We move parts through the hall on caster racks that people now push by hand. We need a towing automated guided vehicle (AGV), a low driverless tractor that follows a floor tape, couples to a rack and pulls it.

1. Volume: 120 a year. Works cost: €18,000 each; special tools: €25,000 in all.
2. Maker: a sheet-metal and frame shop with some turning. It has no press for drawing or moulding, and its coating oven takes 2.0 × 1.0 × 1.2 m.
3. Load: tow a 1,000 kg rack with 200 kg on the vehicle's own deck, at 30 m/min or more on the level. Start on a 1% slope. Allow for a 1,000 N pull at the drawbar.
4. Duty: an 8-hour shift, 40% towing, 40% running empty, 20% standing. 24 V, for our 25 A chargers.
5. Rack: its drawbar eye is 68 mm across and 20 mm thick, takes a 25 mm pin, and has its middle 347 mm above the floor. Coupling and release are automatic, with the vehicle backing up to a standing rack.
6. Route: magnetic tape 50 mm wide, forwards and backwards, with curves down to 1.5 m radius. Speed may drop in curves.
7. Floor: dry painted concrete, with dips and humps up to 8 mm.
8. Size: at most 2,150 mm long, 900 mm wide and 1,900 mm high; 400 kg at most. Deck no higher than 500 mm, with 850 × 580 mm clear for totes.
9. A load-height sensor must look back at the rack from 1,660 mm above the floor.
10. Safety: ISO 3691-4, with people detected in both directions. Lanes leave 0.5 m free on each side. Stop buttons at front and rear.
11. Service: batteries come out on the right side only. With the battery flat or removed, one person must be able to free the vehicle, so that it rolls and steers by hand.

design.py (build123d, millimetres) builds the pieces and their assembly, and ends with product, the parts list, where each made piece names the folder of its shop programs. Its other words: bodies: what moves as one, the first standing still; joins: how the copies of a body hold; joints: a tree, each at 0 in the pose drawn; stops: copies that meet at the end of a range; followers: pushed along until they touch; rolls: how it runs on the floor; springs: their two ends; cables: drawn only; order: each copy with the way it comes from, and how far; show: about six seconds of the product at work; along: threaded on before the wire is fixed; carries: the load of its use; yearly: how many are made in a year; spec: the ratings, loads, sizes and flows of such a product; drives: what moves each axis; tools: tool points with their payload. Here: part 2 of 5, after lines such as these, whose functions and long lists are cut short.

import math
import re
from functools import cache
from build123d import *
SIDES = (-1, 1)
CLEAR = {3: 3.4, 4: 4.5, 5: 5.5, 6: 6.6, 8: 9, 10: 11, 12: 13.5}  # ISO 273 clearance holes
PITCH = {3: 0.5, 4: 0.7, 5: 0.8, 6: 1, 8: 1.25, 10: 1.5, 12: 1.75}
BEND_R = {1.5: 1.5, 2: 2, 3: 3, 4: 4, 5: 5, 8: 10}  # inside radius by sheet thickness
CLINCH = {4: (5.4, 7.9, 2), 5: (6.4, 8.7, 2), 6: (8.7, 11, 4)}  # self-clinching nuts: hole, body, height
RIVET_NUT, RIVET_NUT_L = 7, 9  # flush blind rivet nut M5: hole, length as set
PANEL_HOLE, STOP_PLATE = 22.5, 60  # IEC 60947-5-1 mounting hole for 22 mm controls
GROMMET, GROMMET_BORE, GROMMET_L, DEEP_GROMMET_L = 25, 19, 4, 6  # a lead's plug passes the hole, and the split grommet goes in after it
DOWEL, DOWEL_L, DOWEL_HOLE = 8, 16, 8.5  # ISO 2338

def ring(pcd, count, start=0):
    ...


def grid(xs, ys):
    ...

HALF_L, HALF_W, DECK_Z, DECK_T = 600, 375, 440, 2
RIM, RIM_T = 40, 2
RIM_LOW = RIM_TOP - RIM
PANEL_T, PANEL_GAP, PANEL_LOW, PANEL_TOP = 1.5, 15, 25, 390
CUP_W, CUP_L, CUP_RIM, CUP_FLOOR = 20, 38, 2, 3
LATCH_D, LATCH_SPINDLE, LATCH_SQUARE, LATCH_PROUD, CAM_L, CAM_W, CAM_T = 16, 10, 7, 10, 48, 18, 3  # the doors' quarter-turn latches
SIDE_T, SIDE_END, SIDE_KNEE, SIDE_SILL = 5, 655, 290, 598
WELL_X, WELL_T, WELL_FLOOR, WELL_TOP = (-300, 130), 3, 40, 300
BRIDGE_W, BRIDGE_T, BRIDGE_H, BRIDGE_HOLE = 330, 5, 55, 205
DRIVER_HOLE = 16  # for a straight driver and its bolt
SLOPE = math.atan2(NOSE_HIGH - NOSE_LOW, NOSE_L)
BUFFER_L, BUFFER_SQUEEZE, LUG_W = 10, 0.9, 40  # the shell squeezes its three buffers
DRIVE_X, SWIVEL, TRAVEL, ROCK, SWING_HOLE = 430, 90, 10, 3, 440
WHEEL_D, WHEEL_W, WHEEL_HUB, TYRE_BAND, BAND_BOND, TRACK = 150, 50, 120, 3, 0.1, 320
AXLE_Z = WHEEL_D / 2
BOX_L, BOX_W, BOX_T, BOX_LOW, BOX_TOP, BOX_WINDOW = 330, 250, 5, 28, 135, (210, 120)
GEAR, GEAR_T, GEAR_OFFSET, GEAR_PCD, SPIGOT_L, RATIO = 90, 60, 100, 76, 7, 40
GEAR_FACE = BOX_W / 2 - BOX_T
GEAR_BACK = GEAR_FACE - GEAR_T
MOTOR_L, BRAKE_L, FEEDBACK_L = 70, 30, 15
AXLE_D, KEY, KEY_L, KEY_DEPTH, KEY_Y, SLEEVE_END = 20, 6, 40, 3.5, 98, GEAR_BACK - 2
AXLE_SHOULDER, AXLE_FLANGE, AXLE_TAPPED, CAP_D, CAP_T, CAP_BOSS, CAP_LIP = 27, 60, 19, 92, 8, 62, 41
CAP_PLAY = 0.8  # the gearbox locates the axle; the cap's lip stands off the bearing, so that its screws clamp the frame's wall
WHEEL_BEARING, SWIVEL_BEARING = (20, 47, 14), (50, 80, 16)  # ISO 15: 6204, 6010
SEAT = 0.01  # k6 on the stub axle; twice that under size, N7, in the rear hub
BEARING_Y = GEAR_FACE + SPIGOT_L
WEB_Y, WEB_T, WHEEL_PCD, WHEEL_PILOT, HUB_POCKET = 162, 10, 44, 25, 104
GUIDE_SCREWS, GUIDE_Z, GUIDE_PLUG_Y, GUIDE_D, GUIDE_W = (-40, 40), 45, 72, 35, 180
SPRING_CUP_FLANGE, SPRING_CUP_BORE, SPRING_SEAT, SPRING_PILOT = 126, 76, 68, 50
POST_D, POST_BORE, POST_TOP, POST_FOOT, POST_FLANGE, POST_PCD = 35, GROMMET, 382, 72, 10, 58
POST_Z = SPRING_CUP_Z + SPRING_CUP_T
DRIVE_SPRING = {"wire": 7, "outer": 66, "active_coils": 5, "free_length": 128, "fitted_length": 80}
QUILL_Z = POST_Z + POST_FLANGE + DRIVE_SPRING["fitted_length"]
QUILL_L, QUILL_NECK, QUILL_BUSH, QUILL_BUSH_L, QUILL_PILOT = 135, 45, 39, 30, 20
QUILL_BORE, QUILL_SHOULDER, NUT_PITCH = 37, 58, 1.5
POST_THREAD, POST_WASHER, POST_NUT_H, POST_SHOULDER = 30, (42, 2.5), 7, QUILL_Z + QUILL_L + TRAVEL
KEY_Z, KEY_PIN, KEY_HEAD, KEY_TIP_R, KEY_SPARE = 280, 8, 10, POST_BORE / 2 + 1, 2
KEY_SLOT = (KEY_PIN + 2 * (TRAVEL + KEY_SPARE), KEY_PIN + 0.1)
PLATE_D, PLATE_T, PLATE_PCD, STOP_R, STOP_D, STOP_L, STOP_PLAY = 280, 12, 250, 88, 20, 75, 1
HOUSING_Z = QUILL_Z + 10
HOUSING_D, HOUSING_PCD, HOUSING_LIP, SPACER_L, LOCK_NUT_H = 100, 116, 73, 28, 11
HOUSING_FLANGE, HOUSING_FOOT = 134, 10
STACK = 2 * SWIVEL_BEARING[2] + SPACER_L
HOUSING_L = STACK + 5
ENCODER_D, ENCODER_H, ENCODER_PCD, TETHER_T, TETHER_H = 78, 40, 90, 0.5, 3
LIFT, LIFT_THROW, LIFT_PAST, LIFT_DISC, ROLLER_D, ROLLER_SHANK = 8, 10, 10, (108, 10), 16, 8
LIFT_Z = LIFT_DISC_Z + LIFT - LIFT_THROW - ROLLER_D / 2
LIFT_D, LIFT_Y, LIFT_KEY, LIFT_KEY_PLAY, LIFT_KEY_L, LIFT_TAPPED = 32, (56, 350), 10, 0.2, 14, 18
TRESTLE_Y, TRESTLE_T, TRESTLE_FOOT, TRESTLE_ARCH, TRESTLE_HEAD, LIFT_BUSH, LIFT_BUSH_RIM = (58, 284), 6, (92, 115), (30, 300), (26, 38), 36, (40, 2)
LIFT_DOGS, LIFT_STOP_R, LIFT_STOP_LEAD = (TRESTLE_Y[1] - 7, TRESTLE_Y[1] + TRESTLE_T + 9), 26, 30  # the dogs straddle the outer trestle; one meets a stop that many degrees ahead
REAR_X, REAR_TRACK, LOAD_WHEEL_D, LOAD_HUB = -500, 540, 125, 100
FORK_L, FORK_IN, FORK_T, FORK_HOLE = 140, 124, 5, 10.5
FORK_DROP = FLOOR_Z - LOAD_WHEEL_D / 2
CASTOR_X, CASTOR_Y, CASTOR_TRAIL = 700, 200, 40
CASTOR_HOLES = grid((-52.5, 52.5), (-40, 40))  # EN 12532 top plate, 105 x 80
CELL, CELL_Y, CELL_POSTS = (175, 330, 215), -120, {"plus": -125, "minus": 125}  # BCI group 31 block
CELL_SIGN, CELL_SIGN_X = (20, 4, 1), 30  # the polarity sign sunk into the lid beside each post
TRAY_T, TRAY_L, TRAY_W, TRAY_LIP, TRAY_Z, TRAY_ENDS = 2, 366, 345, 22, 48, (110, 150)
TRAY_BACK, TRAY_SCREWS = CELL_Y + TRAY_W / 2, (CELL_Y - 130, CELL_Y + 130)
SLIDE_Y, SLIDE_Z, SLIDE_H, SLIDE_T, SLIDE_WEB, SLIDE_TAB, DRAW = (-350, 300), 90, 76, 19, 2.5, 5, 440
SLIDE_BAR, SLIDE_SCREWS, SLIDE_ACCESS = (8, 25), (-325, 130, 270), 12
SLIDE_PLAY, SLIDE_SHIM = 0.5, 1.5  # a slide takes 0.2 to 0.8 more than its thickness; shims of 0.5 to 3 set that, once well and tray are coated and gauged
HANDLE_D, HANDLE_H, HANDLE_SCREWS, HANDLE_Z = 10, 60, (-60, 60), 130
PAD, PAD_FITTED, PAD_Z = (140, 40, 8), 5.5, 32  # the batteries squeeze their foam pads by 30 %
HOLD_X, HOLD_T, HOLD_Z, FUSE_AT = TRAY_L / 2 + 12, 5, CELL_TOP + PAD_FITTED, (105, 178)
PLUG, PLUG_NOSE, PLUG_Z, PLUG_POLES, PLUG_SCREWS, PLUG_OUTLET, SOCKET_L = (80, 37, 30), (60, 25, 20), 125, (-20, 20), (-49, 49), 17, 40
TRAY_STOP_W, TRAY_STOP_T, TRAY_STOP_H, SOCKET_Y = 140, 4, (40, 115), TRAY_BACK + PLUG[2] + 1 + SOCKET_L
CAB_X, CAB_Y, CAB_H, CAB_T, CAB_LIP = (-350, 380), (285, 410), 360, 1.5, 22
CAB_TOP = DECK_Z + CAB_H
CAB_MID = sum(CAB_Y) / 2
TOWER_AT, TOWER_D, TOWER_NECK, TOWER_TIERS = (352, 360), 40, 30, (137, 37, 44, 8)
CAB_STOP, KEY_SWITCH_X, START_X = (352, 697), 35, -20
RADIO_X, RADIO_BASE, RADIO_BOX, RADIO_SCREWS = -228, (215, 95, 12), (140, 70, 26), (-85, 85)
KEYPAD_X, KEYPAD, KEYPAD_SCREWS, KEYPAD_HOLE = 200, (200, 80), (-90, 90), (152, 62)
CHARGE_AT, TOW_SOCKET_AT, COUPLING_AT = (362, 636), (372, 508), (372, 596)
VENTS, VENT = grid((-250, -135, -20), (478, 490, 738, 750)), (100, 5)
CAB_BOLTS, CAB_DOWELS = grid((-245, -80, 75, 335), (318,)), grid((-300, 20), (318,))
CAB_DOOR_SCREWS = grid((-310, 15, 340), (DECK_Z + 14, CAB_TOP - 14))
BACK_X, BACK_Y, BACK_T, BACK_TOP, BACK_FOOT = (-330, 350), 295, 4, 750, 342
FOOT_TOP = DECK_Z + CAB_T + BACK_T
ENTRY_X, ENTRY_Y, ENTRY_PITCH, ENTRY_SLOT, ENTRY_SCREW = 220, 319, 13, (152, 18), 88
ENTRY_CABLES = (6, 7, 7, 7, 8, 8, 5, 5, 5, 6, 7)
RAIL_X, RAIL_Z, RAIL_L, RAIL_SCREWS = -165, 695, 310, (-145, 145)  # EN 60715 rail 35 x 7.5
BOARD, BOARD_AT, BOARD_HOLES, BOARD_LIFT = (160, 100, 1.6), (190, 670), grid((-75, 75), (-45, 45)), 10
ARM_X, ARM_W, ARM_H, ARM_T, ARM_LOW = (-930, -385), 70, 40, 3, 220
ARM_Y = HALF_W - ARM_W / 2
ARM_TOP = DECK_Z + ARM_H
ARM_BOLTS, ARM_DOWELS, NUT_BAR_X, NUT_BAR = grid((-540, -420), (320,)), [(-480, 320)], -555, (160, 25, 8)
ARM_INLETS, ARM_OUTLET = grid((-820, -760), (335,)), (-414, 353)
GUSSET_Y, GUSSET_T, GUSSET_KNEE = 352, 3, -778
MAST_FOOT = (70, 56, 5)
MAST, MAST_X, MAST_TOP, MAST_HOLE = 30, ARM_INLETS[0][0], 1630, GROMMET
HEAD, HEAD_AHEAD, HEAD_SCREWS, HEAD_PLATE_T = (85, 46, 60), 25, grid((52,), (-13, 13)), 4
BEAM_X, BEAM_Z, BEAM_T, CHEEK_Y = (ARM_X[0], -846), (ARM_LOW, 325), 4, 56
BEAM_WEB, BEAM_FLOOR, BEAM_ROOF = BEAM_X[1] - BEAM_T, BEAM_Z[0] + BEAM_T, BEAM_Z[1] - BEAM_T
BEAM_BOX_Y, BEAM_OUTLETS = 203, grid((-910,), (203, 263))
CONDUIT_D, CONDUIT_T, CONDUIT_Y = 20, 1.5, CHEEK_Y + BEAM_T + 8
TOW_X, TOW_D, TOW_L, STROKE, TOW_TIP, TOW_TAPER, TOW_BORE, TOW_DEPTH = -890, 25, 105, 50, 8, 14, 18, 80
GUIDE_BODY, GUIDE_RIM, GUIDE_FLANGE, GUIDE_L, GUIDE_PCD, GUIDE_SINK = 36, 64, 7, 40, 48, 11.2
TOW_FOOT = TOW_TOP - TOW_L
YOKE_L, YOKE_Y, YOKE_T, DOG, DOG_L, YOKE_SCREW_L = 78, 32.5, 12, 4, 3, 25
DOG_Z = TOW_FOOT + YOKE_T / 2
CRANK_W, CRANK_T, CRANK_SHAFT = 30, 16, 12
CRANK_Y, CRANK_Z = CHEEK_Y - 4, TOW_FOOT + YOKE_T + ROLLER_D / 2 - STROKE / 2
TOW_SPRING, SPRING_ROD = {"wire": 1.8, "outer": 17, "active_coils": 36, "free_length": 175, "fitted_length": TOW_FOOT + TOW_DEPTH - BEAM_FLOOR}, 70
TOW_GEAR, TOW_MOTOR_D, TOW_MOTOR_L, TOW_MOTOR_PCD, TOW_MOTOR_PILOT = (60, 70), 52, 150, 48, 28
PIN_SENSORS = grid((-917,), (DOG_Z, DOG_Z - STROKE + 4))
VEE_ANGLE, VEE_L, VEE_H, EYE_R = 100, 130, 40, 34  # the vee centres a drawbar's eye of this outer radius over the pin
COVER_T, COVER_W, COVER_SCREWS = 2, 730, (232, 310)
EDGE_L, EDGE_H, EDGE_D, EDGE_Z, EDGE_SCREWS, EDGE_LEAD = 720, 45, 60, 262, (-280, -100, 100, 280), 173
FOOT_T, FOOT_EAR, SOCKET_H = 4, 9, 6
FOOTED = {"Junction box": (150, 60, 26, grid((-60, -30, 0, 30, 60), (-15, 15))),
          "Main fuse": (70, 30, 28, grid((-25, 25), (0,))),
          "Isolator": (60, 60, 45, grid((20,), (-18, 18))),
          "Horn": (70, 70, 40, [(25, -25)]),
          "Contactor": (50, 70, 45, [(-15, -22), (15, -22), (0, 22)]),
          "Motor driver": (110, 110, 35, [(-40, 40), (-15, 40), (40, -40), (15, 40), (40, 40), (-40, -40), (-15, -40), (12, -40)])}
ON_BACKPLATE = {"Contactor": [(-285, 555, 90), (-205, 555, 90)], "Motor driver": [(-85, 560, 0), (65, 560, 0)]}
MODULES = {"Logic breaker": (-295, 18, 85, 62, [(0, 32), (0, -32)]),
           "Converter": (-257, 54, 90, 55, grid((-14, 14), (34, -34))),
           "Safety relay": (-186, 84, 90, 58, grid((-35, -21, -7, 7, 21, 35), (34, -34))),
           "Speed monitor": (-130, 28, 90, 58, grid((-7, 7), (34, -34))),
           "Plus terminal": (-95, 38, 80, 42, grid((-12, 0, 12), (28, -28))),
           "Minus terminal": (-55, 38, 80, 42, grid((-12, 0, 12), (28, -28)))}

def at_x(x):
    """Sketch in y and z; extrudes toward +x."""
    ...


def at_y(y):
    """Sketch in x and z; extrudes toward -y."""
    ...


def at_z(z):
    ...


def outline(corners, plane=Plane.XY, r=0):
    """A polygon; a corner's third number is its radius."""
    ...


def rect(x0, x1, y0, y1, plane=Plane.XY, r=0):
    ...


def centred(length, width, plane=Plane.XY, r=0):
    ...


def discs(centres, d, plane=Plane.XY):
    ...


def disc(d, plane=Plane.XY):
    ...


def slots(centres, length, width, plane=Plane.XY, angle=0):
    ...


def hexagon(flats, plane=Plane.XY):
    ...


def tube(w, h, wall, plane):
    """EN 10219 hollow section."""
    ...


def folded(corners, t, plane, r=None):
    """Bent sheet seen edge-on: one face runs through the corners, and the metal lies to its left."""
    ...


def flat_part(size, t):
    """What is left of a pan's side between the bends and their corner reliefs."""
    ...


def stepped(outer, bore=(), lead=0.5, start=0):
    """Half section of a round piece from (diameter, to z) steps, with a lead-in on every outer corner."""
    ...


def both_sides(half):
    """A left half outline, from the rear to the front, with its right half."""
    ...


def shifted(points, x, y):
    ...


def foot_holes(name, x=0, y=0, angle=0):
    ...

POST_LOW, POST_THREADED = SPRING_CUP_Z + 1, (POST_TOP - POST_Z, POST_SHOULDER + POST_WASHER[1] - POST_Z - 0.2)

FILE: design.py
@cache
def make_post():
    """Its pilot centres the spring and ends a bump. The nut on its long thread draws the spring down, seats on the shoulder and ends the droop."""
    top, shaft, pilot = POST_TOP - POST_Z, POST_D - 0.05, QUILL_Z - QUILL_PILOT - TRAVEL - POST_Z
    with BuildPart() as post:
        outer = [(shaft, 0), (POST_FOOT, POST_FLANGE), (SPRING_PILOT, pilot), (shaft, POST_SHOULDER - POST_Z), (POST_THREAD, top)]
        revolve(stepped(outer, [(POST_BORE, top)], 0.8, POST_LOW - POST_Z), Axis.Z)
        with PolarLocations(POST_PCD / 2, 4, 45):
            Hole(6 / 2)
        extrude(slots([(0, KEY_Z - POST_Z)], *KEY_SLOT, at_x(0), 90), POST_D, mode=Mode.SUBTRACT)
    return post.part


QUILL_SEAT = HOUSING_Z - QUILL_Z
QUILL_THREAD = (QUILL_SEAT + STACK - 1, QUILL_SEAT + STACK + LOCK_NUT_H + 1)


@cache
def make_quill():
    outer = [(SPRING_PILOT, 0), (SPRING_SEAT, QUILL_SEAT - 2), (QUILL_SHOULDER, QUILL_SEAT), (SWIVEL_BEARING[0], QUILL_THREAD[1]), (QUILL_NECK - 0.03, QUILL_L)]
    with BuildPart() as quill:
        revolve(stepped(outer, [(QUILL_BUSH, QUILL_BUSH_L - QUILL_PILOT), (QUILL_BORE, QUILL_L - QUILL_BUSH_L), (QUILL_BUSH, QUILL_L)], start=-QUILL_PILOT), Axis.Z)
        extrude(discs([(0, KEY_Z - QUILL_Z)], KEY_HEAD, at_x(0)), QUILL_NECK, mode=Mode.SUBTRACT)
    return quill.part


@cache
def make_key_pin():
    """Its z is the distance from the swivel axis. It only turns the quill with the post, and the encoder's hub keeps it in."""
    with BuildPart() as pin:
        revolve(stepped([(KEY_PIN, POST_D / 2 + 0.1), (KEY_HEAD - 0.04, QUILL_NECK / 2 - 0.6)], lead=0.3, start=KEY_TIP_R), Axis.Z)
    return pin.part


@cache
def make_swivel_housing():
    with BuildPart() as housing:
        revolve(stepped([(HOUSING_FLANGE, HOUSING_FOOT), (HOUSING_D, HOUSING_L)], [(SWIVEL_BEARING[1], STACK), (HOUSING_LIP, HOUSING_L)]), Axis.Z)
        with PolarLocations(HOUSING_PCD / 2, 6):
            Hole(CLEAR[8] / 2)
        with Locations(at_z(HOUSING_L)), PolarLocations(ENCODER_PCD / 2, 2):
            Hole(4 / 2, 12)
            Hole((4 - PITCH[4]) / 2, 15)
    return housing.part


@cache
def make_inner_spacer():
    with BuildPart() as spacer:
        revolve(stepped([(QUILL_SHOULDER, SPACER_L)], [(SWIVEL_BEARING[0] + 0.2, SPACER_L)]), Axis.Z)
    return spacer.part


@cache
def make_outer_spacer():
    with BuildPart() as spacer:
        revolve(stepped([(SWIVEL_BEARING[1] - 0.2, SPACER_L)], [(HOUSING_LIP, SPACER_L)]), Axis.Z)
    return spacer.part


@cache
def make_top_plate():
    swing = SWIVEL - math.degrees(STOP_PLAY / STOP_R)
    with BuildPart() as plate:
        with BuildSketch():
            Circle(PLATE_D / 2)
            SlotArc(CenterArc((0, 0), STOP_R, 180 - swing, 2 * swing, mode=Mode.PRIVATE), STOP_D + 2 * STOP_PLAY, mode=Mode.SUBTRACT)
        extrude(amount=PLATE_T)
        Hole(HOUSING_LIP / 2)
        with PolarLocations(HOUSING_PCD / 2, 6):
            Hole(8 / 2)
        with PolarLocations(PLATE_PCD / 2, 4, 45):
            Hole(10 / 2)
    return plate.part


AXLE_END = SLEEVE_END + 1


@cache
def make_stub_axle():
    """Its z is the distance from the middle of the drive unit; the keyway is DIN 6885."""
    outer = [(AXLE_D + SEAT, BEARING_Y + WHEEL_BEARING[2]), (AXLE_SHOULDER, WEB_Y - WEB_T), (AXLE_FLANGE, WEB_Y), (WHEEL_PILOT - 0.03, WEB_Y + 6)]
    with BuildPart() as axle:
        revolve(stepped(outer, start=AXLE_END), Axis.Z)
        with Locations(at_z(WEB_Y)), PolarLocations(WHEEL_PCD / 2, 6):
            Hole(6 / 2)
        with Locations(at_z(AXLE_END)):
            Hole(8 / 2, AXLE_TAPPED)
            Hole(6.8 / 2, AXLE_TAPPED + 4)
        extrude(slots([(0, KEY_Y)], KEY_L, KEY, at_x(AXLE_D / 2 - KEY_DEPTH), 90), KEY, mode=Mode.SUBTRACT)
    return axle.part


@cache
def make_bearing_cap():
    seat = BEARING_Y + WHEEL_BEARING[2] - BOX_W / 2
    with BuildPart() as cap:
        revolve(stepped([(CAP_D, CAP_T), (CAP_BOSS, seat + 3)], [(WHEEL_BEARING[1], seat + CAP_PLAY), (CAP_LIP, seat + 3)]), Axis.Z)
        with PolarLocations(GEAR_PCD / 2, 4, 45):
            Hole(CLEAR[6] / 2)
    return cap.part


@cache
def make_drive_hub():
    web = WEB_Y - (TRACK - WHEEL_W) / 2
    with BuildPart() as hub:
        revolve(stepped([(WHEEL_HUB - BAND_BOND, WHEEL_W)], [(HUB_POCKET, web), (WHEEL_PILOT, web + WEB_T), (HUB_POCKET, WHEEL_W)], 1), Axis.Z)
        with PolarLocations(WHEEL_PCD / 2, 6):
            Hole(CLEAR[6] / 2)
    return hub.part


# ---------------------------------------------------------------- hand lift
LIFT_L, LIFT_SWING = LIFT_Y[1] - LIFT_Y[0], 180 + LIFT_PAST
LIFT_STOPS = [(-LIFT_STOP_R * math.sin(a := math.radians(angle)), LIFT_Z - LIFT_STOP_R * math.cos(a)) for angle in (-LIFT_STOP_LEAD, LIFT_SWING + LIFT_STOP_LEAD)]


@cache
def make_lift_disc():
    """Two nuts clamp it on the post. In running it clears the roller by 2 at full droop."""
    with BuildPart() as plate:
        extrude(disc(LIFT_DISC[0]), LIFT_DISC[1])
        Hole((POST_THREAD + 0.4) / 2)
    return plate.part


@cache
def make_lift_trestle():
    """It straddles the bridge's hole and the encoder's plug; the outer one carries the two stops."""
    (inner, outer), (arch, under), (head, over), foot, face = TRESTLE_FOOT, TRESTLE_ARCH, TRESTLE_HEAD, HOUSING_Z + BRIDGE_T, at_y(TRESTLE_T)
    half = [(arch, under, 15), (inner, foot, 0), (outer, foot, 0), (outer, foot + 10, 5), (head, LIFT_Z + over, 20)]
    with BuildPart() as trestle:
        extrude(outline(half + [(-x, z, r) for x, z, r in half[::-1]], face), TRESTLE_T)
        extrude(discs([(0, LIFT_Z)], LIFT_BUSH, face), TRESTLE_T, mode=Mode.SUBTRACT)
        extrude(discs(LIFT_STOPS, 8, face), TRESTLE_T, mode=Mode.SUBTRACT)
    return trestle.part


@cache
def make_lift_shaft():
    """Its z runs outward from the roller's face to the socket for a 10 mm hexagon key (ISO 2936); roller and dogs hang toward its x."""
    with BuildPart() as shaft:
        revolve(stepped([(LIFT_D - 0.1, LIFT_L)], lead=1), Axis.Z)
        with Locations((LIFT_THROW, 0)):
            Hole(6 / 2, LIFT_TAPPED)
            Hole((6 - PITCH[6]) / 2, LIFT_TAPPED + 3)
        with Locations(*[Plane((LIFT_D / 2, 0, y - LIFT_Y[0]), z_dir=(1, 0, 0)) for y in LIFT_DOGS]):
            Hole(8 / 2, LIFT_TAPPED - 3)
            Hole(6.8 / 2, LIFT_TAPPED + 1)
        extrude(hexagon(LIFT_KEY + LIFT_KEY_PLAY, at_z(LIFT_L)), -LIFT_KEY_L, mode=Mode.SUBTRACT)
        extrude(disc(LIFT_KEY + LIFT_KEY_PLAY, at_z(LIFT_L)), -LIFT_KEY_L - 5, mode=Mode.SUBTRACT)
    return shaft.part


# ---------------------------------------------------------------- rear wheels
@cache
def make_fork():
    y, low = FORK_IN / 2 + FORK_T, -FORK_DROP - 22
    with BuildPart() as fork:
        extrude(folded([(y, low), (y, 0), (-y, 0), (-y, low)], FORK_T, at_x(0)), FORK_L / 2, both=True)
        cheek = [(FORK_L / 2, 0, 0), (-FORK_L / 2, 0, 0), (-FORK_L / 2, -35, 10), (-25, low, 15), (25, low, 15), (FORK_L / 2, -35, 10)]
        extrude(outline(cheek, at_y(0)), y, both=True, mode=Mode.INTERSECT)
        with Locations(*CASTOR_HOLES):
            Hole(CLEAR[10] / 2)
        extrude(discs([(0, -FORK_DROP)], FORK_HOLE, at_y(0)), y, both=True, mode=Mode.SUBTRACT)
    return fork.part


@cache
def make_rear_axle():
    with BuildPart() as axle:
        revolve(stepped([(AXLE_D - 0.02, FORK_IN)]), Axis.Z)
        with Locations((0, 0, 0), (0, 0, FORK_IN)):
            Hole(10 / 2, AXLE_TAPPED)
            Hole((10 - PITCH[10]) / 2, AXLE_TAPPED + 5)
    return axle.part


@cache
def make_axle_spacer():
    length = (FORK_IN - WHEEL_W) / 2 - 0.2
    with BuildPart() as spacer:
        revolve(stepped([(AXLE_SHOULDER, length)], [(AXLE_D + 0.5, length)]), Axis.Z)
    return spacer.part


@cache
def make_rear_hub():
    seat, wide = WHEEL_BEARING[1] - 2 * SEAT, WHEEL_BEARING[2]
    with BuildPart() as hub:
        revolve(stepped([(LOAD_HUB - BAND_BOND, WHEEL_W)], [(seat, wide), (CAP_LIP, WHEEL_W - wide), (seat, WHEEL_W)], 1), Axis.Z)
    return hub.part


# ---------------------------------------------------------------- battery tray
PLUG_HOLES = grid(PLUG_SCREWS, (PLUG_Z,))
FUSE_HOLES = foot_holes("Main fuse", *FUSE_AT)


@cache
def make_slide_bar():
    """It packs the slide out from the well's wall, clear of the side plate's window."""
    thick, high = SLIDE_BAR
    with BuildPart() as bar:
        extrude(rect(-thick, 0, -high / 2, high / 2, at_y(SLIDE_Y[1])), SLIDE_Y[1] - SLIDE_Y[0])
        extrude(discs(grid(SLIDE_SCREWS, (0,)), 5, at_x(0)), -thick, mode=Mode.SUBTRACT)
    return bar.part


@cache
def make_slide_shim():
    """It slides in between bar and slide once the pack is home."""
    half, face = SLIDE_BAR[1] / 2, at_x(0)
    with BuildPart() as shim:
        extrude(rect(*SLIDE_Y, -half, half, face, 3), -SLIDE_SHIM)
        extrude(discs(grid(SLIDE_SCREWS, (0,)), CLEAR[6], face), -SLIDE_SHIM, mode=Mode.SUBTRACT)
    return shim.part


@cache
def make_battery_tray():
    x, y, top, (front, back) = TRAY_L / 2, TRAY_W / 2, HOLD_Z - TRAY_Z - TRAY_T, TRAY_ENDS
    with BuildPart() as tray:
        walls = [(-x - TRAY_LIP, top), (-x, top), (-x, 0), (x, 0), (x, top), (x + TRAY_LIP, top)]
        extrude(folded(walls, TRAY_T, at_y(0)), flat_part(TRAY_W, TRAY_T) / 2, both=True)
        extrude(folded([(-y, front), (-y, 0), (y, 0), (y, back)], TRAY_T, at_x(0)), flat_part(TRAY_L, TRAY_T) / 2, both=True)
        extrude(discs(grid(HANDLE_SCREWS, (HANDLE_Z - TRAY_Z,)), CLEAR[5], at_y(0)), y, mode=Mode.SUBTRACT)
        extrude(discs(shifted(PLUG_HOLES + FUSE_HOLES, 0, -TRAY_Z), CLINCH[5][0], at_y(0)), -y, mode=Mode.SUBTRACT)
        extrude(discs(shifted(grid(TRAY_SCREWS, (SLIDE_Z,)), -CELL_Y, -TRAY_Z), CLINCH[5][0], at_x(0)), x, both=True, mode=Mode.SUBTRACT)
        with Locations(*grid((-HOLD_X, HOLD_X), (0,))):
            Hole(CLINCH[6][0] / 2)
    return tray.part


@cache
def make_tray_stop():
    """Its low lip stops the tray at its seat; its high one carries the socket that the pack plugs into."""
    (lip, wall), back = TRAY_STOP_H, SOCKET_Y + TRAY_STOP_T
    with BuildPart() as stop:
        extrude(folded([(TRAY_BACK, lip), (TRAY_BACK, 0), (back, 0), (back, wall)], TRAY_STOP_T, at_x(0)), TRAY_STOP_W / 2, both=True)
        extrude(discs(shifted(PLUG_HOLES, 0, -WELL_FLOOR), 5, at_y(back)), TRAY_STOP_T, mode=Mode.SUBTRACT)
        extrude(slots([(0, PLUG_Z - WELL_FLOOR)], 2 * PLUG_POLES[1] + 18, 18, at_y(back)), TRAY_STOP_T, mode=Mode.SUBTRACT)
    return stop.part


@cache
def make_hold_down():
    with BuildPart() as bar:
        extrude(centred(2 * HOLD_X + 20, 40, r=5), HOLD_T)
        with Locations(*grid((-HOLD_X, HOLD_X), (0,))):
            Hole(CLEAR[6] / 2)
    return bar.part


# ---------------------------------------------------------------- cabinet
BACK_UNIT_SCREWS = [p for name, spots in ON_BACKPLATE.items() for spot in spots for p in foot_holes(name, *spot)]
ENTRY_SCREWS = grid((ENTRY_X - ENTRY_SCREW, ENTRY_X + ENTRY_SCREW), (ENTRY_Y,))
RADIO_HOLES = shifted(grid(RADIO_SCREWS, (0,)), RADIO_X, TOWER_AT[1])
KEYPAD_HOLES = shifted(grid(KEYPAD_SCREWS, (0,)), KEYPAD_X, CAB_MID)
RAIL_HOLES = shifted(grid(RAIL_SCREWS, (0,)), RAIL_X, RAIL_Z)


@cache
def make_cabinet():
    (x0, x1), y0, y1 = CAB_X, CAB_Y[0], CAB_Y[1] - CAB_T
    roof, floor = at_z(CAB_TOP - CAB_T), at_z(DECK_Z)
    with BuildPart() as box:
        shell = [(y1, CAB_TOP - CAB_LIP), (y1, CAB_TOP), (y0, CAB_TOP), (y0, DECK_Z), (y1, DECK_Z), (y1, DECK_Z + CAB_LIP)]
        extrude(folded(shell, CAB_T, at_x(x0 + CAB_T)), x1 - x0 - 2 * CAB_T)
        extrude(discs([TOWER_AT, *grid((KEY_SWITCH_X, START_X, RADIO_X), (TOWER_AT[1],))], PANEL_HOLE, roof), CAB_T, mode=Mode.SUBTRACT)
        extrude(discs(RADIO_HOLES, CLEAR[4], roof), CAB_T, mode=Mode.SUBTRACT)
        extrude(centred(*KEYPAD_HOLE, Plane((KEYPAD_X, CAB_MID, CAB_TOP - CAB_T)), 2), CAB_T, mode=Mode.SUBTRACT)
        extrude(discs(KEYPAD_HOLES, CLINCH[4][0], roof), CAB_T, mode=Mode.SUBTRACT)
        extrude(discs(CAB_DOOR_SCREWS, CLINCH[4][0], at_y(y1)), CAB_T, mode=Mode.SUBTRACT)
        extrude(discs(CAB_BOLTS + ENTRY_SCREWS, CLEAR[6], floor), CAB_T, mode=Mode.SUBTRACT)
        extrude(discs(CAB_DOWELS, DOWEL_HOLE, floor), CAB_T, mode=Mode.SUBTRACT)
        extrude(slots([(ENTRY_X, ENTRY_Y)], *ENTRY_SLOT, floor), CAB_T, mode=Mode.SUBTRACT)
    return box.part


def cabinet_end(controls):
    """Welded all round to the shell, which it closes and braces."""
    with BuildPart() as wall:
        extrude(rect(CAB_Y[0], CAB_Y[1] - CAB_T, DECK_Z, CAB_TOP, at_x(0), BEND_R[CAB_T] + CAB_T), CAB_T)
        extrude(discs(controls, PANEL_HOLE, at_x(0)), CAB_T, mode=Mode.SUBTRACT)
    return wall.part


@cache
def make_cabinet_front():
    return cabinet_end([CAB_STOP])


@cache
def make_cabinet_back():
    return cabinet_end([CHARGE_AT, TOW_SOCKET_AT, COUPLING_AT])


@cache
def make_cabinet_door():
    face = at_y(CAB_T)
    with BuildPart() as door:
        extrude(rect(*CAB_X, DECK_Z + 1, CAB_TOP, face, 3), CAB_T)
        extrude(discs(CAB_DOOR_SCREWS, CLEAR[4], face), CAB_T, mode=Mode.SUBTRACT)
        extrude(slots(VENTS, *VENT, face), CAB_T, mode=Mode.SUBTRACT)
    return door.part


@cache
def make_backplate():
    low, face, foot = FOOT_TOP - BACK_T, at_y(BACK_Y), at_z(FOOT_TOP)
    with BuildPart() as plate:
        extrude(folded([(BACK_Y - BACK_T, BACK_TOP), (BACK_Y - BACK_T, low), (BACK_FOOT, low)], BACK_T, at_x(BACK_X[0])), BACK_X[1] - BACK_X[0])
        extrude(discs(BACK_UNIT_SCREWS + RAIL_HOLES, 4, face), BACK_T, mode=Mode.SUBTRACT)
        extrude(discs(shifted(BOARD_HOLES, *BOARD_AT), 3, face), BACK_T, mode=Mode.SUBTRACT)
        extrude(discs(CAB_BOLTS, CLINCH[6][0], foot), -BACK_T, mode=Mode.SUBTRACT)
        extrude(discs(CAB_DOWELS, CLEAR[8], foot), -BACK_T, mode=Mode.SUBTRACT)
        extrude(discs(ENTRY_SCREWS, 4, foot), -BACK_T, mode=Mode.SUBTRACT)
        extrude(slots([(ENTRY_X, ENTRY_Y)], *ENTRY_SLOT, foot), -BACK_T, mode=Mode.SUBTRACT)
    return plate.part


@cache
def make_controller_board():
    with BuildPart() as board:
        extrude(centred(*BOARD[:2]), BOARD[2])
        with Locations(*BOARD_HOLES):
            Hole(3.2 / 2)
    return board.part

# ---------------------------------------------------------------- coupling frame
def coupling_arm(side):
    """Along x from the mitred corner; the left one carries the leads. The bolts go in through plugged holes in its top"""
    local = lambda points: [(x - ARM_X[0], side * (y - ARM_Y)) for x, y in points]
    holes = [(ARM_BOLTS, CLEAR[8], -1), (ARM_DOWELS, DOWEL_HOLE, -1), (ARM_BOLTS, DRIVER_HOLE, 1)]
    holes += [([(MAST_X, ARM_Y)], MAST_HOLE, 1), (ARM_INLETS, GROMMET, -1), ([ARM_OUTLET], GROMMET, 1)] * (side > 0)
    with BuildPart() as arm:
        extrude(tube(ARM_W, ARM_H, ARM_T, at_x(0)), ARM_X[1] - ARM_X[0] - ARM_T)
        split(bisect_by=Plane((ARM_H / 2, 0, 0), z_dir=(1, 0, 1)))
        for centres, d, way in holes:
            extrude(discs(local(centres), d), way * ARM_H, mode=Mode.SUBTRACT)
    return arm.part


@cache
def make_right_arm():
    return coupling_arm(-1)


@cache
def make_left_arm():
    return coupling_arm(1)


@cache
def make_arm_post():
    with BuildPart() as post:
        extrude(tube(ARM_W, ARM_H, ARM_T, at_x(0)), ARM_TOP - ARM_LOW - ARM_T)
        split(bisect_by=Plane((ARM_H / 2, 0, 0), z_dir=(1, 0, 1)))
        extrude(discs([(ARM_TOP - z, 0) for z in COVER_SCREWS], 5), ARM_H, mode=Mode.SUBTRACT)
    return post.part


@cache
def make_arm_cap():
    with BuildPart() as cap:
        extrude(centred(ARM_W, ARM_H, r=2 * ARM_T), ARM_T)
    return cap.part


@cache
def make_nut_bar():
    with BuildPart() as bar:
        extrude(centred(*NUT_BAR[1:], at_x(0)), NUT_BAR[0])
        with Locations(*[(x - NUT_BAR_X, 0) for x, _ in ARM_BOLTS]):
            Hole(8 / 2)
    return bar.part


@cache
def make_gusset():
    """Its front edge follows the tail."""
    rear, front, knee, low = ARM_X[0] + ARM_H, -HALF_L - 6, GUSSET_KNEE, ARM_LOW + 5
    slope = lambda x: RIM_LOW - (front - x) * math.tan(SLOPE)
    with BuildPart() as plate:
        extrude(outline([(rear, low, 0), (knee, low, 5), (knee, slope(knee), 20), (front, slope(front), 5), (front, DECK_Z, 0), (rear, DECK_Z, 6)], at_y(GUSSET_T)), GUSSET_T)
    return plate.part


@cache
def make_mast_foot():
    with BuildPart() as plate:
        extrude(centred(*MAST_FOOT[:2], r=5), MAST_FOOT[2])
        Hole(MAST_HOLE / 2)
    return plate.part


@cache
def make_mast():
    with BuildPart() as mast:
        extrude(tube(MAST, MAST, RIM_T, at_x(0)), MAST_TOP - ARM_TOP - MAST_FOOT[2])
    return mast.part


@cache
def make_head_plate():
    with BuildPart() as plate:
        extrude(rect(HEAD_AHEAD - HEAD[0] / 2 - 3, HEAD_AHEAD + HEAD[0] / 2, -HEAD[1] / 2, HEAD[1] / 2, r=3), HEAD_PLATE_T)
        Hole(MAST_HOLE / 2)
        with Locations(*HEAD_SCREWS):
            Hole(CLEAR[4] / 2)
    return plate.part


# ---------------------------------------------------------------- tow beam
TOW_MOTOR_SCREWS = shifted(ring(TOW_MOTOR_PCD, 3), TOW_X, CRANK_Z)
BEAM_BOX_SCREWS = foot_holes("Junction box", BEAM_BOX_Y, CRANK_Z)
COVER_HOLES, EDGE_HOLES = grid((-ARM_Y, ARM_Y), COVER_SCREWS), grid(EDGE_SCREWS, (EDGE_Z,))
VEE_HALF = math.radians(VEE_ANGLE / 2)
VEE_SENSOR = (-EYE_R / math.tan(VEE_HALF), VEE_H / 2)  # where the eye touches the flank


@cache
def make_tow_beam():
    """A channel, open to the rear, that runs from gusset to gusset and is notched round the posts."""
    (rear, front), (low, top) = BEAM_X, BEAM_Z
    with BuildPart() as beam:
        extrude(folded([(rear, low), (front, low), (front, top), (rear, top)], BEAM_T, at_y(0)), GUSSET_Y, both=True)
        for side in SIDES:
            extrude(rect(rear, rear + ARM_H, side * (HALF_W - ARM_W), side * HALF_W), top, mode=Mode.SUBTRACT)
        for centres, d in (([(TOW_X, 0)], GUIDE_BODY + 0.3), (shifted(ring(GUIDE_PCD, 3, 180), TOW_X, 0), 5), (BEAM_OUTLETS, GROMMET)):
            extrude(discs(centres, d, at_z(top)), -BEAM_T, mode=Mode.SUBTRACT)
        extrude(discs([(TOW_X, 0)], 6, at_z(low)), BEAM_T, mode=Mode.SUBTRACT)
        extrude(discs(BEAM_BOX_SCREWS, 5, at_x(front)), -BEAM_T, mode=Mode.SUBTRACT)
    return beam.part


@cache
def make_tow_cheek():
    """The right one carries the motor and the left one the switches; the left one's spare holes pass the driver for the motor's screws."""
    face, rear, cut = at_y(BEAM_T), BEAM_X[0], BEND_R[BEAM_T]
    with BuildPart() as cheek:
        notch = [(BEAM_WEB, BEAM_ROOF - CONDUIT_D), (BEAM_WEB - CONDUIT_D, BEAM_ROOF - CONDUIT_D, CONDUIT_D / 2), (BEAM_WEB - CONDUIT_D, BEAM_ROOF)]
        extrude(outline([(rear, BEAM_FLOOR), (BEAM_WEB - cut, BEAM_FLOOR), (BEAM_WEB, BEAM_FLOOR + cut), *notch, (rear, BEAM_ROOF)], face), BEAM_T)
        for centres, d in (([(TOW_X, CRANK_Z)], TOW_MOTOR_PILOT + 0.3), (TOW_MOTOR_SCREWS, CLEAR[5]), (PIN_SENSORS, 12.5)):
            extrude(discs(centres, d, face), BEAM_T, mode=Mode.SUBTRACT)
    return cheek.part


@cache
def make_conduit():
    """It takes the tow motor's lead through the crank's bay; an M12 plug passes its bore."""
    with BuildPart() as pipe:
        extrude(disc(CONDUIT_D), 2 * CONDUIT_Y)
        Hole(CONDUIT_D / 2 - CONDUIT_T)
    return pipe.part


@cache
def make_drawbar_guide():
    """A vee with its point at the origin and its left flank along x."""
    with BuildPart() as vee:
        extrude(folded([(-VEE_L, 0), (0, 0), (-VEE_L * math.cos(2 * VEE_HALF), -VEE_L * math.sin(2 * VEE_HALF))], BEAM_T, Plane.XY), VEE_H)
        extrude(discs([VEE_SENSOR], 12, at_y(0)), -BEAM_T, mode=Mode.SUBTRACT)
    return vee.part


@cache
def make_tow_cover():
    face = at_x(0)
    with BuildPart() as cover:
        extrude(rect(-COVER_W / 2, COVER_W / 2, *BEAM_Z, face, 4), -COVER_T)
        extrude(discs(COVER_HOLES + EDGE_HOLES, CLEAR[5], face), -COVER_T, mode=Mode.SUBTRACT)
        extrude(discs([(EDGE_LEAD, EDGE_Z)], 16, face), -COVER_T, mode=Mode.SUBTRACT)
    return cover.part


@cache
def make_pin_guide():
    with BuildPart() as guide:
        revolve(stepped([(GUIDE_BODY, GUIDE_L - GUIDE_FLANGE), (GUIDE_RIM, GUIDE_L)], [(TOW_D, GUIDE_L)]), Axis.Z)
        with Locations(at_z(GUIDE_L)), PolarLocations(GUIDE_PCD / 2, 3, 180):
            CounterSinkHole(CLEAR[5] / 2, GUIDE_SINK / 2, counter_sink_angle=90)
    return guide.part


@cache
def make_tow_pin():
    """Its spring lies inside it, so that its whole stroke stays within the beam."""
    r, bore = (TOW_D - 0.08) / 2, TOW_BORE / 2
    half = [(0, TOW_DEPTH), (bore, TOW_DEPTH), (bore, 0), (r - 1, 0), (r, 1), (r, TOW_L - TOW_TAPER), (TOW_TIP / 2, TOW_L), (0, TOW_L)]
    with BuildPart() as pin:
        revolve(outline(half, Plane.XZ), Axis.Z)
        extrude(discs([(0, DOG_Z - TOW_FOOT)], DOG + 0.1, at_x(0)), -TOW_D, mode=Mode.SUBTRACT)
    return pin.part


@cache
def make_pin_yoke():
    with BuildPart() as yoke:
        extrude(centred(2 * YOKE_Y, YOKE_T, at_x(0)), YOKE_L / 2, both=True)
        Hole(TOW_D / 2)
        extrude(disc(6, at_x(0)), -YOKE_L, mode=Mode.SUBTRACT)
    return yoke.part


@cache
def make_crank():
    with BuildPart() as crank:
        extrude(centred(CRANK_W, CRANK_T, at_z(-15)), STROKE / 2 + 23)
        extrude(disc(CRANK_SHAFT, at_y(0)), CRANK_T, both=True, mode=Mode.SUBTRACT)
        extrude(discs([(0, STROKE / 2)], 6, at_y(0)), CRANK_T, both=True, mode=Mode.SUBTRACT)
        extrude(disc(5, at_x(0)), -CRANK_W, mode=Mode.SUBTRACT)
    return crank.part


def coil_spring(sizes):
    with BuildPart() as spring:
        revolve(stepped([(sizes["outer"], sizes["fitted_length"])], [(sizes["outer"] - 2 * sizes["wire"], sizes["fitted_length"])], 0), Axis.Z)
    return spring.part


def make_drive_spring():
    return coil_spring(DRIVE_SPRING)


def make_tow_spring():
    return coil_spring(TOW_SPRING)


# ---------------------------------------------------------------- standard parts
HEADS = {"ISO4762": {3: (5.5, 3, 2.5), 4: (7, 4, 3), 5: (8.5, 5, 4), 6: (10, 6, 5), 8: (13, 8, 6), 10: (16, 10, 8)},
         "ISO7380": {4: (7.6, 2.2, 2.5), 5: (9.5, 2.75, 3)}, "ISO10642": {5: (11.2, 3.1, 3)}}  # across, high, key
NUTS = {"ISO7040 M10": (10, 16, 8.4, 3), "ISO7042 M12": (12, 18, 9, 3), "ISO4035 M12x1": (12, 18, 6, 0)}  # thread, flats, high, collar


@cache
def make_screw(code):
    standard, d, length = re.fullmatch(r"(\w+) M(\d+)x(\d+)", code).groups()
    r, length = int(d) / 2, int(length)
    across, high, key = HEADS[standard][int(d)] if standard in HEADS else (2 * r, 0, r)
    head = {"ISO4762": [(r, 0), (across / 2, 0), (across / 2, 0.9 * high), (0.45 * across, high), (0, high)],
            "ISO7380": [(r, 0), (across / 2, 0), (across / 2, 0.15 * high), (0.42 * across, 0.55 * high), (0.22 * across, high), (0, high)],
            "ISO10642": [(r, -high), (across / 2, 0), (0, 0)], "ISO4026": [(r, 0), (0, 0)]}[standard]
    with BuildPart() as screw:
        revolve(outline([(0, -length), (0.78 * r, -length), (r, 0.22 * r - length), *head], Plane.XZ), Axis.Z)
        extrude(hexagon(key, at_z(head[-1][1])), -0.7 * key, mode=Mode.SUBTRACT)
    return screw.part


@cache
def make_nut(code):
    d, flats, high, collar = NUTS[code]
    with BuildPart() as nut:
        extrude(hexagon(flats), high)
        if collar:
            extrude(disc(flats - 2, at_z(high)), collar)
        Hole(d / 2)
    return nut.part


@cache
def make_clinch_nut(d):
    shank, body, high = CLINCH[d]
    with BuildPart() as nut:
        revolve(stepped([(shank, 0), (body, high)], [(d, high)], 0, -0.9), Axis.Z)
    return nut.part


def make_rivet_nut():
    # The bulge that setting raises under the wall is left out
    with BuildPart() as nut:
        revolve(stepped([(RIVET_NUT + 0.05, 0)], [(5, 0)], 0.2, -RIVET_NUT_L), Axis.Z)
    return nut.part


@cache
def make_ring(bore, outer, high, lead=0.3):
    """A bush, washer or bearing ring."""
    with BuildPart() as piece:
        revolve(stepped([(outer, high)], [(bore, high)], lead), Axis.Z)
    return piece.part


def make_bearing_ring(sizes, inner):
    bore, outer, wide = sizes
    race = bore + 0.32 * (outer - bore)
    return make_ring(bore, race, wide) if inner else make_ring(race + 0.4, outer, wide)


@cache
def make_standoff(d, flats, length, stud, tapped):
    with BuildPart() as post:
        extrude(hexagon(flats), length)
        extrude(disc(d), -stud)
        extrude(disc(d, at_z(length)), -tapped, mode=Mode.SUBTRACT)
    return post.part


@cache
def make_round(*steps, start=0, lead=0.3):
    """A solid round bought part, from (diameter, to z) steps."""
    with BuildPart() as piece:
        revolve(stepped(list(steps), lead=lead, start=start), Axis.Z)
    return piece.part


@cache
def make_socketed(key, *steps, start=0):
    """A shoulder or dog-point screw."""
    with BuildPart() as screw:
        revolve(stepped(list(steps), lead=0.3, start=start), Axis.Z)
        extrude(hexagon(key, at_z(steps[-1][1])), -0.7 * key, mode=Mode.SUBTRACT)
    return screw.part


def make_key():
    with BuildPart() as key:
        extrude(slots([(0, 0)], KEY_L - 0.1, KEY - 0.02), KEY)
    return key.part


def make_lock_nut(thread, face, outer, high):
    """DIN 981."""
    with BuildPart() as nut:
        revolve(stepped([(face, 2), (outer, high)], [(thread, high)]), Axis.Z)
        with PolarLocations(outer / 2, 4):
            Box(5, 6, 3 * high, mode=Mode.SUBTRACT)
    return nut.part


def make_nose_buffer():
    with BuildPart() as buffer:
        revolve(stepped([(5, 0), (15, BUFFER_L)], lead=0.3, start=-SIDE_T), Axis.Z)
        extrude(disc(5, at_z(BUFFER_L)), -6.5, mode=Mode.SUBTRACT)
    return buffer.part


# ---------------------------------------------------------------- bought units
def make_tyre(d, hub):
    with BuildPart() as tyre:
        revolve(outline([(hub / 2 + TYRE_BAND, 0, 0), (d / 2, 0, 4), (d / 2, WHEEL_W, 4), (hub / 2 + TYRE_BAND, WHEEL_W, 0)], Plane.XZ), Axis.Z)
    return tyre.part


def make_tyre_band(hub):
    """The steel band that the tread is bonded to."""
    return make_ring(hub, hub + 2 * TYRE_BAND, WHEEL_W, 0)


def make_grommet(length):
    # Its slit is left out
    with BuildPart() as grommet:
        revolve(stepped([(GROMMET + 0.3, 0), (GROMMET + 6, 2)], [(GROMMET_BORE, 2)], 0.3, -length), Axis.Z)
    return grommet.part


def make_conduit_bush():
    # Its slit is left out
    with BuildPart() as bush:
        revolve(stepped([(CONDUIT_D - 2 * CONDUIT_T + 0.3, 0), (CONDUIT_D - 0.5, 2)], [(6, 2)], 0.3, -8), Axis.Z)
    return bush.part


def make_lift_bush():
    with BuildPart() as bush:
        revolve(stepped([(LIFT_BUSH + 0.08, 0), LIFT_BUSH_RIM], [(LIFT_D + 0.2, LIFT_BUSH_RIM[1])], 0.3, -TRESTLE_T), Axis.Z)
    return bush.part


def make_roller():
    return make_round((6, 0), (11, 0.6), (ROLLER_D, 11.6), start=-CRANK_T)


LATCH_GRIP = PANEL_T + PANEL_GAP + SIDE_T  # from the door's face to the side plate's back


def make_latch_body():
    with BuildPart() as body:
        revolve(stepped([(LATCH_D, 0), (CUP_W + 2, 2)], [(LATCH_SPINDLE + 0.2, 2)], 0.3, 0.2 - LATCH_GRIP), Axis.Z)
    return body.part


def make_latch_knob():
    with BuildPart() as knob:
        extrude(slots([(0, 0)], CUP_L, CUP_W, at_z(2.1)), LATCH_PROUD - 2.1)
        fillet(knob.faces().sort_by(Axis.Z)[-1].edges(), 2)
        extrude(disc(LATCH_SPINDLE, at_z(2.1)), -LATCH_GRIP - 2.1)
        extrude(centred(LATCH_SQUARE, LATCH_SQUARE, at_z(-LATCH_GRIP)), 0.2 - CAM_T)
        extrude(disc(5, at_z(-LATCH_GRIP - CAM_T)), 12, mode=Mode.SUBTRACT)
    return knob.part


def make_latch_cam():
    """It hooks behind the rear edge of the side plate's window."""
    with BuildPart() as cam:
        extrude(slots([((CAM_W / 2 - CAM_L) / 2, 0)], CAM_L + CAM_W / 2, CAM_W), -CAM_T)
        extrude(centred(LATCH_SQUARE + 0.1, LATCH_SQUARE + 0.1), -CAM_T, mode=Mode.SUBTRACT)
    return cam.part


def make_tower_tier(number):
    high, (neck, long) = TOWER_TIERS[number], (TOWER_NECK, 6) if number else (22, 20)
    with BuildPart() as tier:
        revolve(stepped([(neck, 0), (TOWER_D, high)], lead=0.5 if number < 3 else 1.5, start=-long), Axis.Z)
        if number < 3:
            extrude(disc(TOWER_NECK, at_z(high)), -9, mode=Mode.SUBTRACT)
    return tier.part


def make_gearbox():
    """The left one, about the middle of the drive unit."""
    with BuildPart() as case:
        extrude(rect(-GEAR_OFFSET - GEAR / 2, GEAR / 2, AXLE_Z - GEAR / 2, AXLE_Z + GEAR / 2, at_y(GEAR_FACE), 8), GEAR_T)
        extrude(discs([(0, AXLE_Z)], WHEEL_BEARING[1] - 0.03, at_y(BEARING_Y)), SPIGOT_L)
        extrude(discs([(0, AXLE_Z)], 41, at_y(BEARING_Y)), 2, mode=Mode.SUBTRACT)
        extrude(discs([(0, AXLE_Z)], 28.1, at_y(BEARING_Y)), 2 * GEAR_T, mode=Mode.SUBTRACT)
        extrude(discs(shifted(ring(GEAR_PCD, 4, 45), 0, AXLE_Z), 6, at_y(GEAR_FACE)), 15, mode=Mode.SUBTRACT)
    return case.part


def make_output_sleeve():
    with BuildPart() as sleeve:
        revolve(stepped([(28, BEARING_Y)], [(AXLE_D + 0.04, BEARING_Y)], 0.3, SLEEVE_END), Axis.Z)
        extrude(rect(0, AXLE_D / 2 + 2.8, -KEY / 2, KEY / 2), BEARING_Y, mode=Mode.SUBTRACT)
    return sleeve.part


MOTOR_PLUG = (10 - GEAR_OFFSET + GEAR / 2, 4.5, 48)


def make_wheel_motor():
    x, y, z = MOTOR_PLUG
    with BuildPart() as motor:
        extrude(rect(-GEAR_OFFSET - GEAR / 2, -GEAR_OFFSET + GEAR / 2, AXLE_Z - GEAR / 2, AXLE_Z + GEAR / 2, at_y(GEAR_BACK), 8), MOTOR_L)
        with Locations(*[(-GEAR_OFFSET + u, GEAR_BACK - MOTOR_L / 2, AXLE_Z + side * GEAR / 2) for u in (-24, -12, 0, 12, 24) for side in SIDES]):
            Box(5, MOTOR_L - 16, 8, mode=Mode.SUBTRACT)
        extrude(discs([(y, z)], 16, at_x(x)), -10)
    return motor.part


BRAKE_D, BRAKE_PLUGS = 80, (8, 22)  # its coil's socket and a second that loops on to the other brake


def make_wheel_brake():
    with BuildPart() as brake:
        revolve(stepped([(BRAKE_D, BRAKE_L)], lead=1), Axis.Z)
        extrude(discs(grid((0,), BRAKE_PLUGS), 9, at_x(BRAKE_D / 2 + SOCKET_H)), -2 * SOCKET_H)
    return brake.part


def make_guide_sensor():
    with BuildPart() as sensor:
        extrude(rect(-GUIDE_W / 2, GUIDE_W / 2, 25, GUIDE_Z + 15, at_x(0), 3), GUIDE_D)
        extrude(discs([(GUIDE_PLUG_Y, GUIDE_Z)], 12, at_x(0)), -15)
        extrude(discs(grid(GUIDE_SCREWS, (GUIDE_Z,)), CLEAR[5], at_x(0)), GUIDE_D, mode=Mode.SUBTRACT)
    return sensor.part


ENCODER_PLUG = (0, ENCODER_D / 2 + 12, 25)


def make_encoder():
    """It rides on its hub, clear of the housing."""
    with BuildPart() as case:
        revolve(stepped([(ENCODER_D, ENCODER_H)], [(72, 10), (57.2, ENCODER_H)], start=TETHER_H), Axis.Z)
        extrude(discs([(0, ENCODER_PLUG[2])], 12, at_y(ENCODER_PLUG[1])), 14)
    return case.part


def make_encoder_tether():
    """A leaf that keeps the encoder from turning and gives to the quill's run-out."""
    r, end, under = ENCODER_D / 2, ENCODER_PCD / 2 + 4.5, TETHER_H - TETHER_T
    leaf = [(r - 2, under), (r + 1, under), (r + 1, 0), (end, 0), (end, TETHER_T), (r + 1 + TETHER_T, TETHER_T), (r + 1 + TETHER_T, TETHER_H), (r - 2, TETHER_H)]
    with BuildPart() as tether:
        revolve(stepped([(ENCODER_D, TETHER_H)], [(72, TETHER_H)], 0, under), Axis.Z)
        for side in SIDES:
            extrude(outline([(side * x, z) for x, z in leaf], at_y(0)), 5, both=True)
        with PolarLocations(ENCODER_PCD / 2, 2):
            Hole(CLEAR[4] / 2)
    return tether.part


def make_encoder_hub():
    with BuildPart() as hub:
        revolve(stepped([(57, ENCODER_H + 12)], [(QUILL_NECK, ENCODER_H + 12)], start=11), Axis.Z)
        extrude(discs([(0, ENCODER_H + 6)], 4, at_y(0)), QUILL_NECK, mode=Mode.SUBTRACT)
    return hub.part


def make_castor_plate():
    with BuildPart() as plate:
        extrude(centred(FORK_L, 110, r=10), -FORK_T)
        revolve(stepped([(20, -27), (80, -FORK_T)], start=-35, lead=0), Axis.Z)
        with Locations(*CASTOR_HOLES):
            Hole(CLEAR[10] / 2)
    return plate.part


def make_castor_fork():
    cheek = [(30, -28, 0), (-30, -28, 0), (-CASTOR_TRAIL - 20, -FORK_DROP - 16, 12), (-CASTOR_TRAIL + 14, -FORK_DROP - 16, 12)]
    with BuildPart() as fork:
        for y in (-WHEEL_W / 2 - 2, WHEEL_W / 2 + 6):
            extrude(outline(cheek, at_y(y)), 4)
        revolve(stepped([(88, -27.1)], [(20.1, -27.1)], 0, -33), Axis.Z)
        extrude(discs([(-CASTOR_TRAIL, -FORK_DROP)], LOAD_WHEEL_D + 6, at_y(0)), WHEEL_W / 2 + 2, both=True, mode=Mode.SUBTRACT)
        extrude(discs([(-CASTOR_TRAIL, -FORK_DROP)], 12, at_y(0)), WHEEL_W / 2 + 8, both=True)
    return fork.part


def make_castor_wheel():
    r, w = LOAD_WHEEL_D / 2, WHEEL_W / 2
    half = [(6.05, w + 1.8, 0), (15, w + 1.8, 0), (18, 10, 0), (r - 17, 10, 0), (r - 14, w, 0), (r, w, 5)]
    with BuildPart() as wheel:
        revolve(outline(both_sides(half), Plane.XZ), Axis.Z)
    return wheel.part


def make_battery():
    (length, width, depth), lid = CELL_SIGN, at_z(CELL[2])
    with BuildPart() as battery:
        extrude(centred(*CELL[:2], r=6), CELL[2])
        fillet(battery.faces().sort_by(Axis.Z)[0].edges(), 4)
        extrude(discs(grid((0,), CELL_POSTS.values()), 18, lid), SOCKET_H)
        with BuildSketch(lid):
            with Locations(*grid((CELL_SIGN_X,), CELL_POSTS.values())):
                Rectangle(length, width)
            with Locations((CELL_SIGN_X, CELL_POSTS["plus"])):
                Rectangle(width, length)
        extrude(amount=-depth, mode=Mode.SUBTRACT)
    return battery.part


def slide_member(half, tab, screws, access):
    """Its x runs from the slide bar to the tray. Balls and lock are left out; the two tabs meet at the end of the draw."""
    with BuildPart() as member:
        extrude(outline(both_sides(half), at_y(SLIDE_Y[1])), SLIDE_Y[1] - SLIDE_Y[0])
        extrude(rect(*tab), 10, both=True)
        for places, d in ((screws, CLEAR[5]), (access, SLIDE_ACCESS)):
            extrude(discs(grid(places, (0,)), d, at_x(0)), SLIDE_T, mode=Mode.SUBTRACT)
    return member.part


def make_tray_slide():
    z, race, y = SLIDE_H / 2, SLIDE_H / 2 - 10, SLIDE_Y[0]
    return slide_member([(0, z), (15, z), (15, race), (SLIDE_WEB, race)], (SLIDE_WEB, 10, y, y + SLIDE_TAB), SLIDE_SCREWS, TRAY_SCREWS)


def make_slide_runner():
    race, web, y = SLIDE_H / 2 - 10.1, SLIDE_T - SLIDE_WEB, SLIDE_Y[0] + SLIDE_TAB + DRAW
    return slide_member([(web, race - 6), (5.5, race - 6), (5.5, race), (SLIDE_T, race)], (7, web, y, y + SLIDE_TAB), TRAY_SCREWS, SLIDE_SCREWS)


def make_tray_handle():
    (x0, x1), top = HANDLE_SCREWS, HANDLE_H - HANDLE_D / 2
    with BuildPart() as handle:
        with BuildLine(Plane.XZ):
            FilletPolyline((x0, 0), (x0, top), (x1, top), (x1, 0), radius=15)
        sweep(discs([(x0, 0)], HANDLE_D))
        extrude(discs(grid(HANDLE_SCREWS, (0,)), 5), 12, mode=Mode.SUBTRACT)
    return handle.part


def connector_half(length):
    with BuildPart() as half:
        extrude(centred(PLUG[0] + 4 * FOOT_EAR, PLUG[1], r=3), FOOT_T)
        extrude(centred(*PLUG[:2], r=3), length)
        with Locations(*grid(PLUG_SCREWS, (0,))):
            Hole(CLEAR[5] / 2)
    return half.part


def make_battery_plug():
    with BuildPart() as plug:
        add(connector_half(PLUG[2]))
        extrude(centred(*PLUG_NOSE[:2], at_z(PLUG[2]), 4), PLUG_NOSE[2])
        chamfer(plug.faces().sort_by(Axis.Z)[-1].edges(), 3)
        extrude(discs(grid(PLUG_POLES, (PLUG_OUTLET,)), 12, at_y(PLUG[1] / 2)), -SOCKET_H)
    return plug.part


def make_battery_socket():
    with BuildPart() as socket:
        add(connector_half(SOCKET_L))
        extrude(centred(PLUG_NOSE[0] + 0.6, PLUG_NOSE[1] + 0.6, at_z(SOCKET_L), 4), -PLUG_NOSE[2], mode=Mode.SUBTRACT)
        extrude(discs(grid(PLUG_POLES, (0,)), 12), -TRAY_STOP_T - SOCKET_H)
    return socket.part


def make_battery_pad():
    with BuildPart() as pad:
        Box(*PAD, align=(Align.CENTER, Align.CENTER, Align.MIN))
    return pad.part


@cache
def make_footed(name, screw):
    length, width, height, sockets = FOOTED[name]
    with BuildPart() as unit:
        extrude(centred(length + 4 * FOOT_EAR, width, r=3), FOOT_T)
        extrude(centred(length, width, r=3), height)
        extrude(discs(sockets, 12, at_z(height)), SOCKET_H)
        if name == "Isolator":
            extrude(rect(-18, -6, -22, 22, at_z(height), 4), 20)
        if name == "Horn":
            extrude(disc(46, at_z(height)), -15, taper=40, mode=Mode.SUBTRACT)
        with Locations(*foot_holes(name)):
            Hole((screw if name == "Isolator" else CLEAR[screw]) / 2)
    return unit.part


def make_rail():
    with BuildPart() as rail:
        half = [(0, 13.5), (6.5, 13.5), (6.5, 17.5), (7.5, 17.5), (7.5, 12.5), (1, 12.5)]
        extrude(outline([(y, z) for z, y in both_sides(half)], at_x(0)), RAIL_L / 2, both=True)
        with Locations(*grid(RAIL_SCREWS, (0,))):
            Hole(CLEAR[4] / 2)
    return rail.part


def make_module(name):
    """Its clips hook behind the rail's flanges."""
    _, wide, high, deep, sockets = MODULES[name]
    with BuildPart() as module:
        extrude(centred(wide, high, at_z(7.5)), deep)
        for side in SIDES:
            extrude(outline([(side * y, z) for y, z in ((15, 6.5), (17.5, 6.5), (17.5, 7.5), (24, 7.5), (24, 4), (15, 4))], at_x(0)), wide / 2, both=True)
        extrude(discs(sockets, 10, at_z(7.5 + deep)), SOCKET_H)
    return module.part


ENTRY_HOLES = [ENTRY_X + (k - len(ENTRY_CABLES) // 2) * ENTRY_PITCH for k in range(len(ENTRY_CABLES))]
ENTRY_T = 12
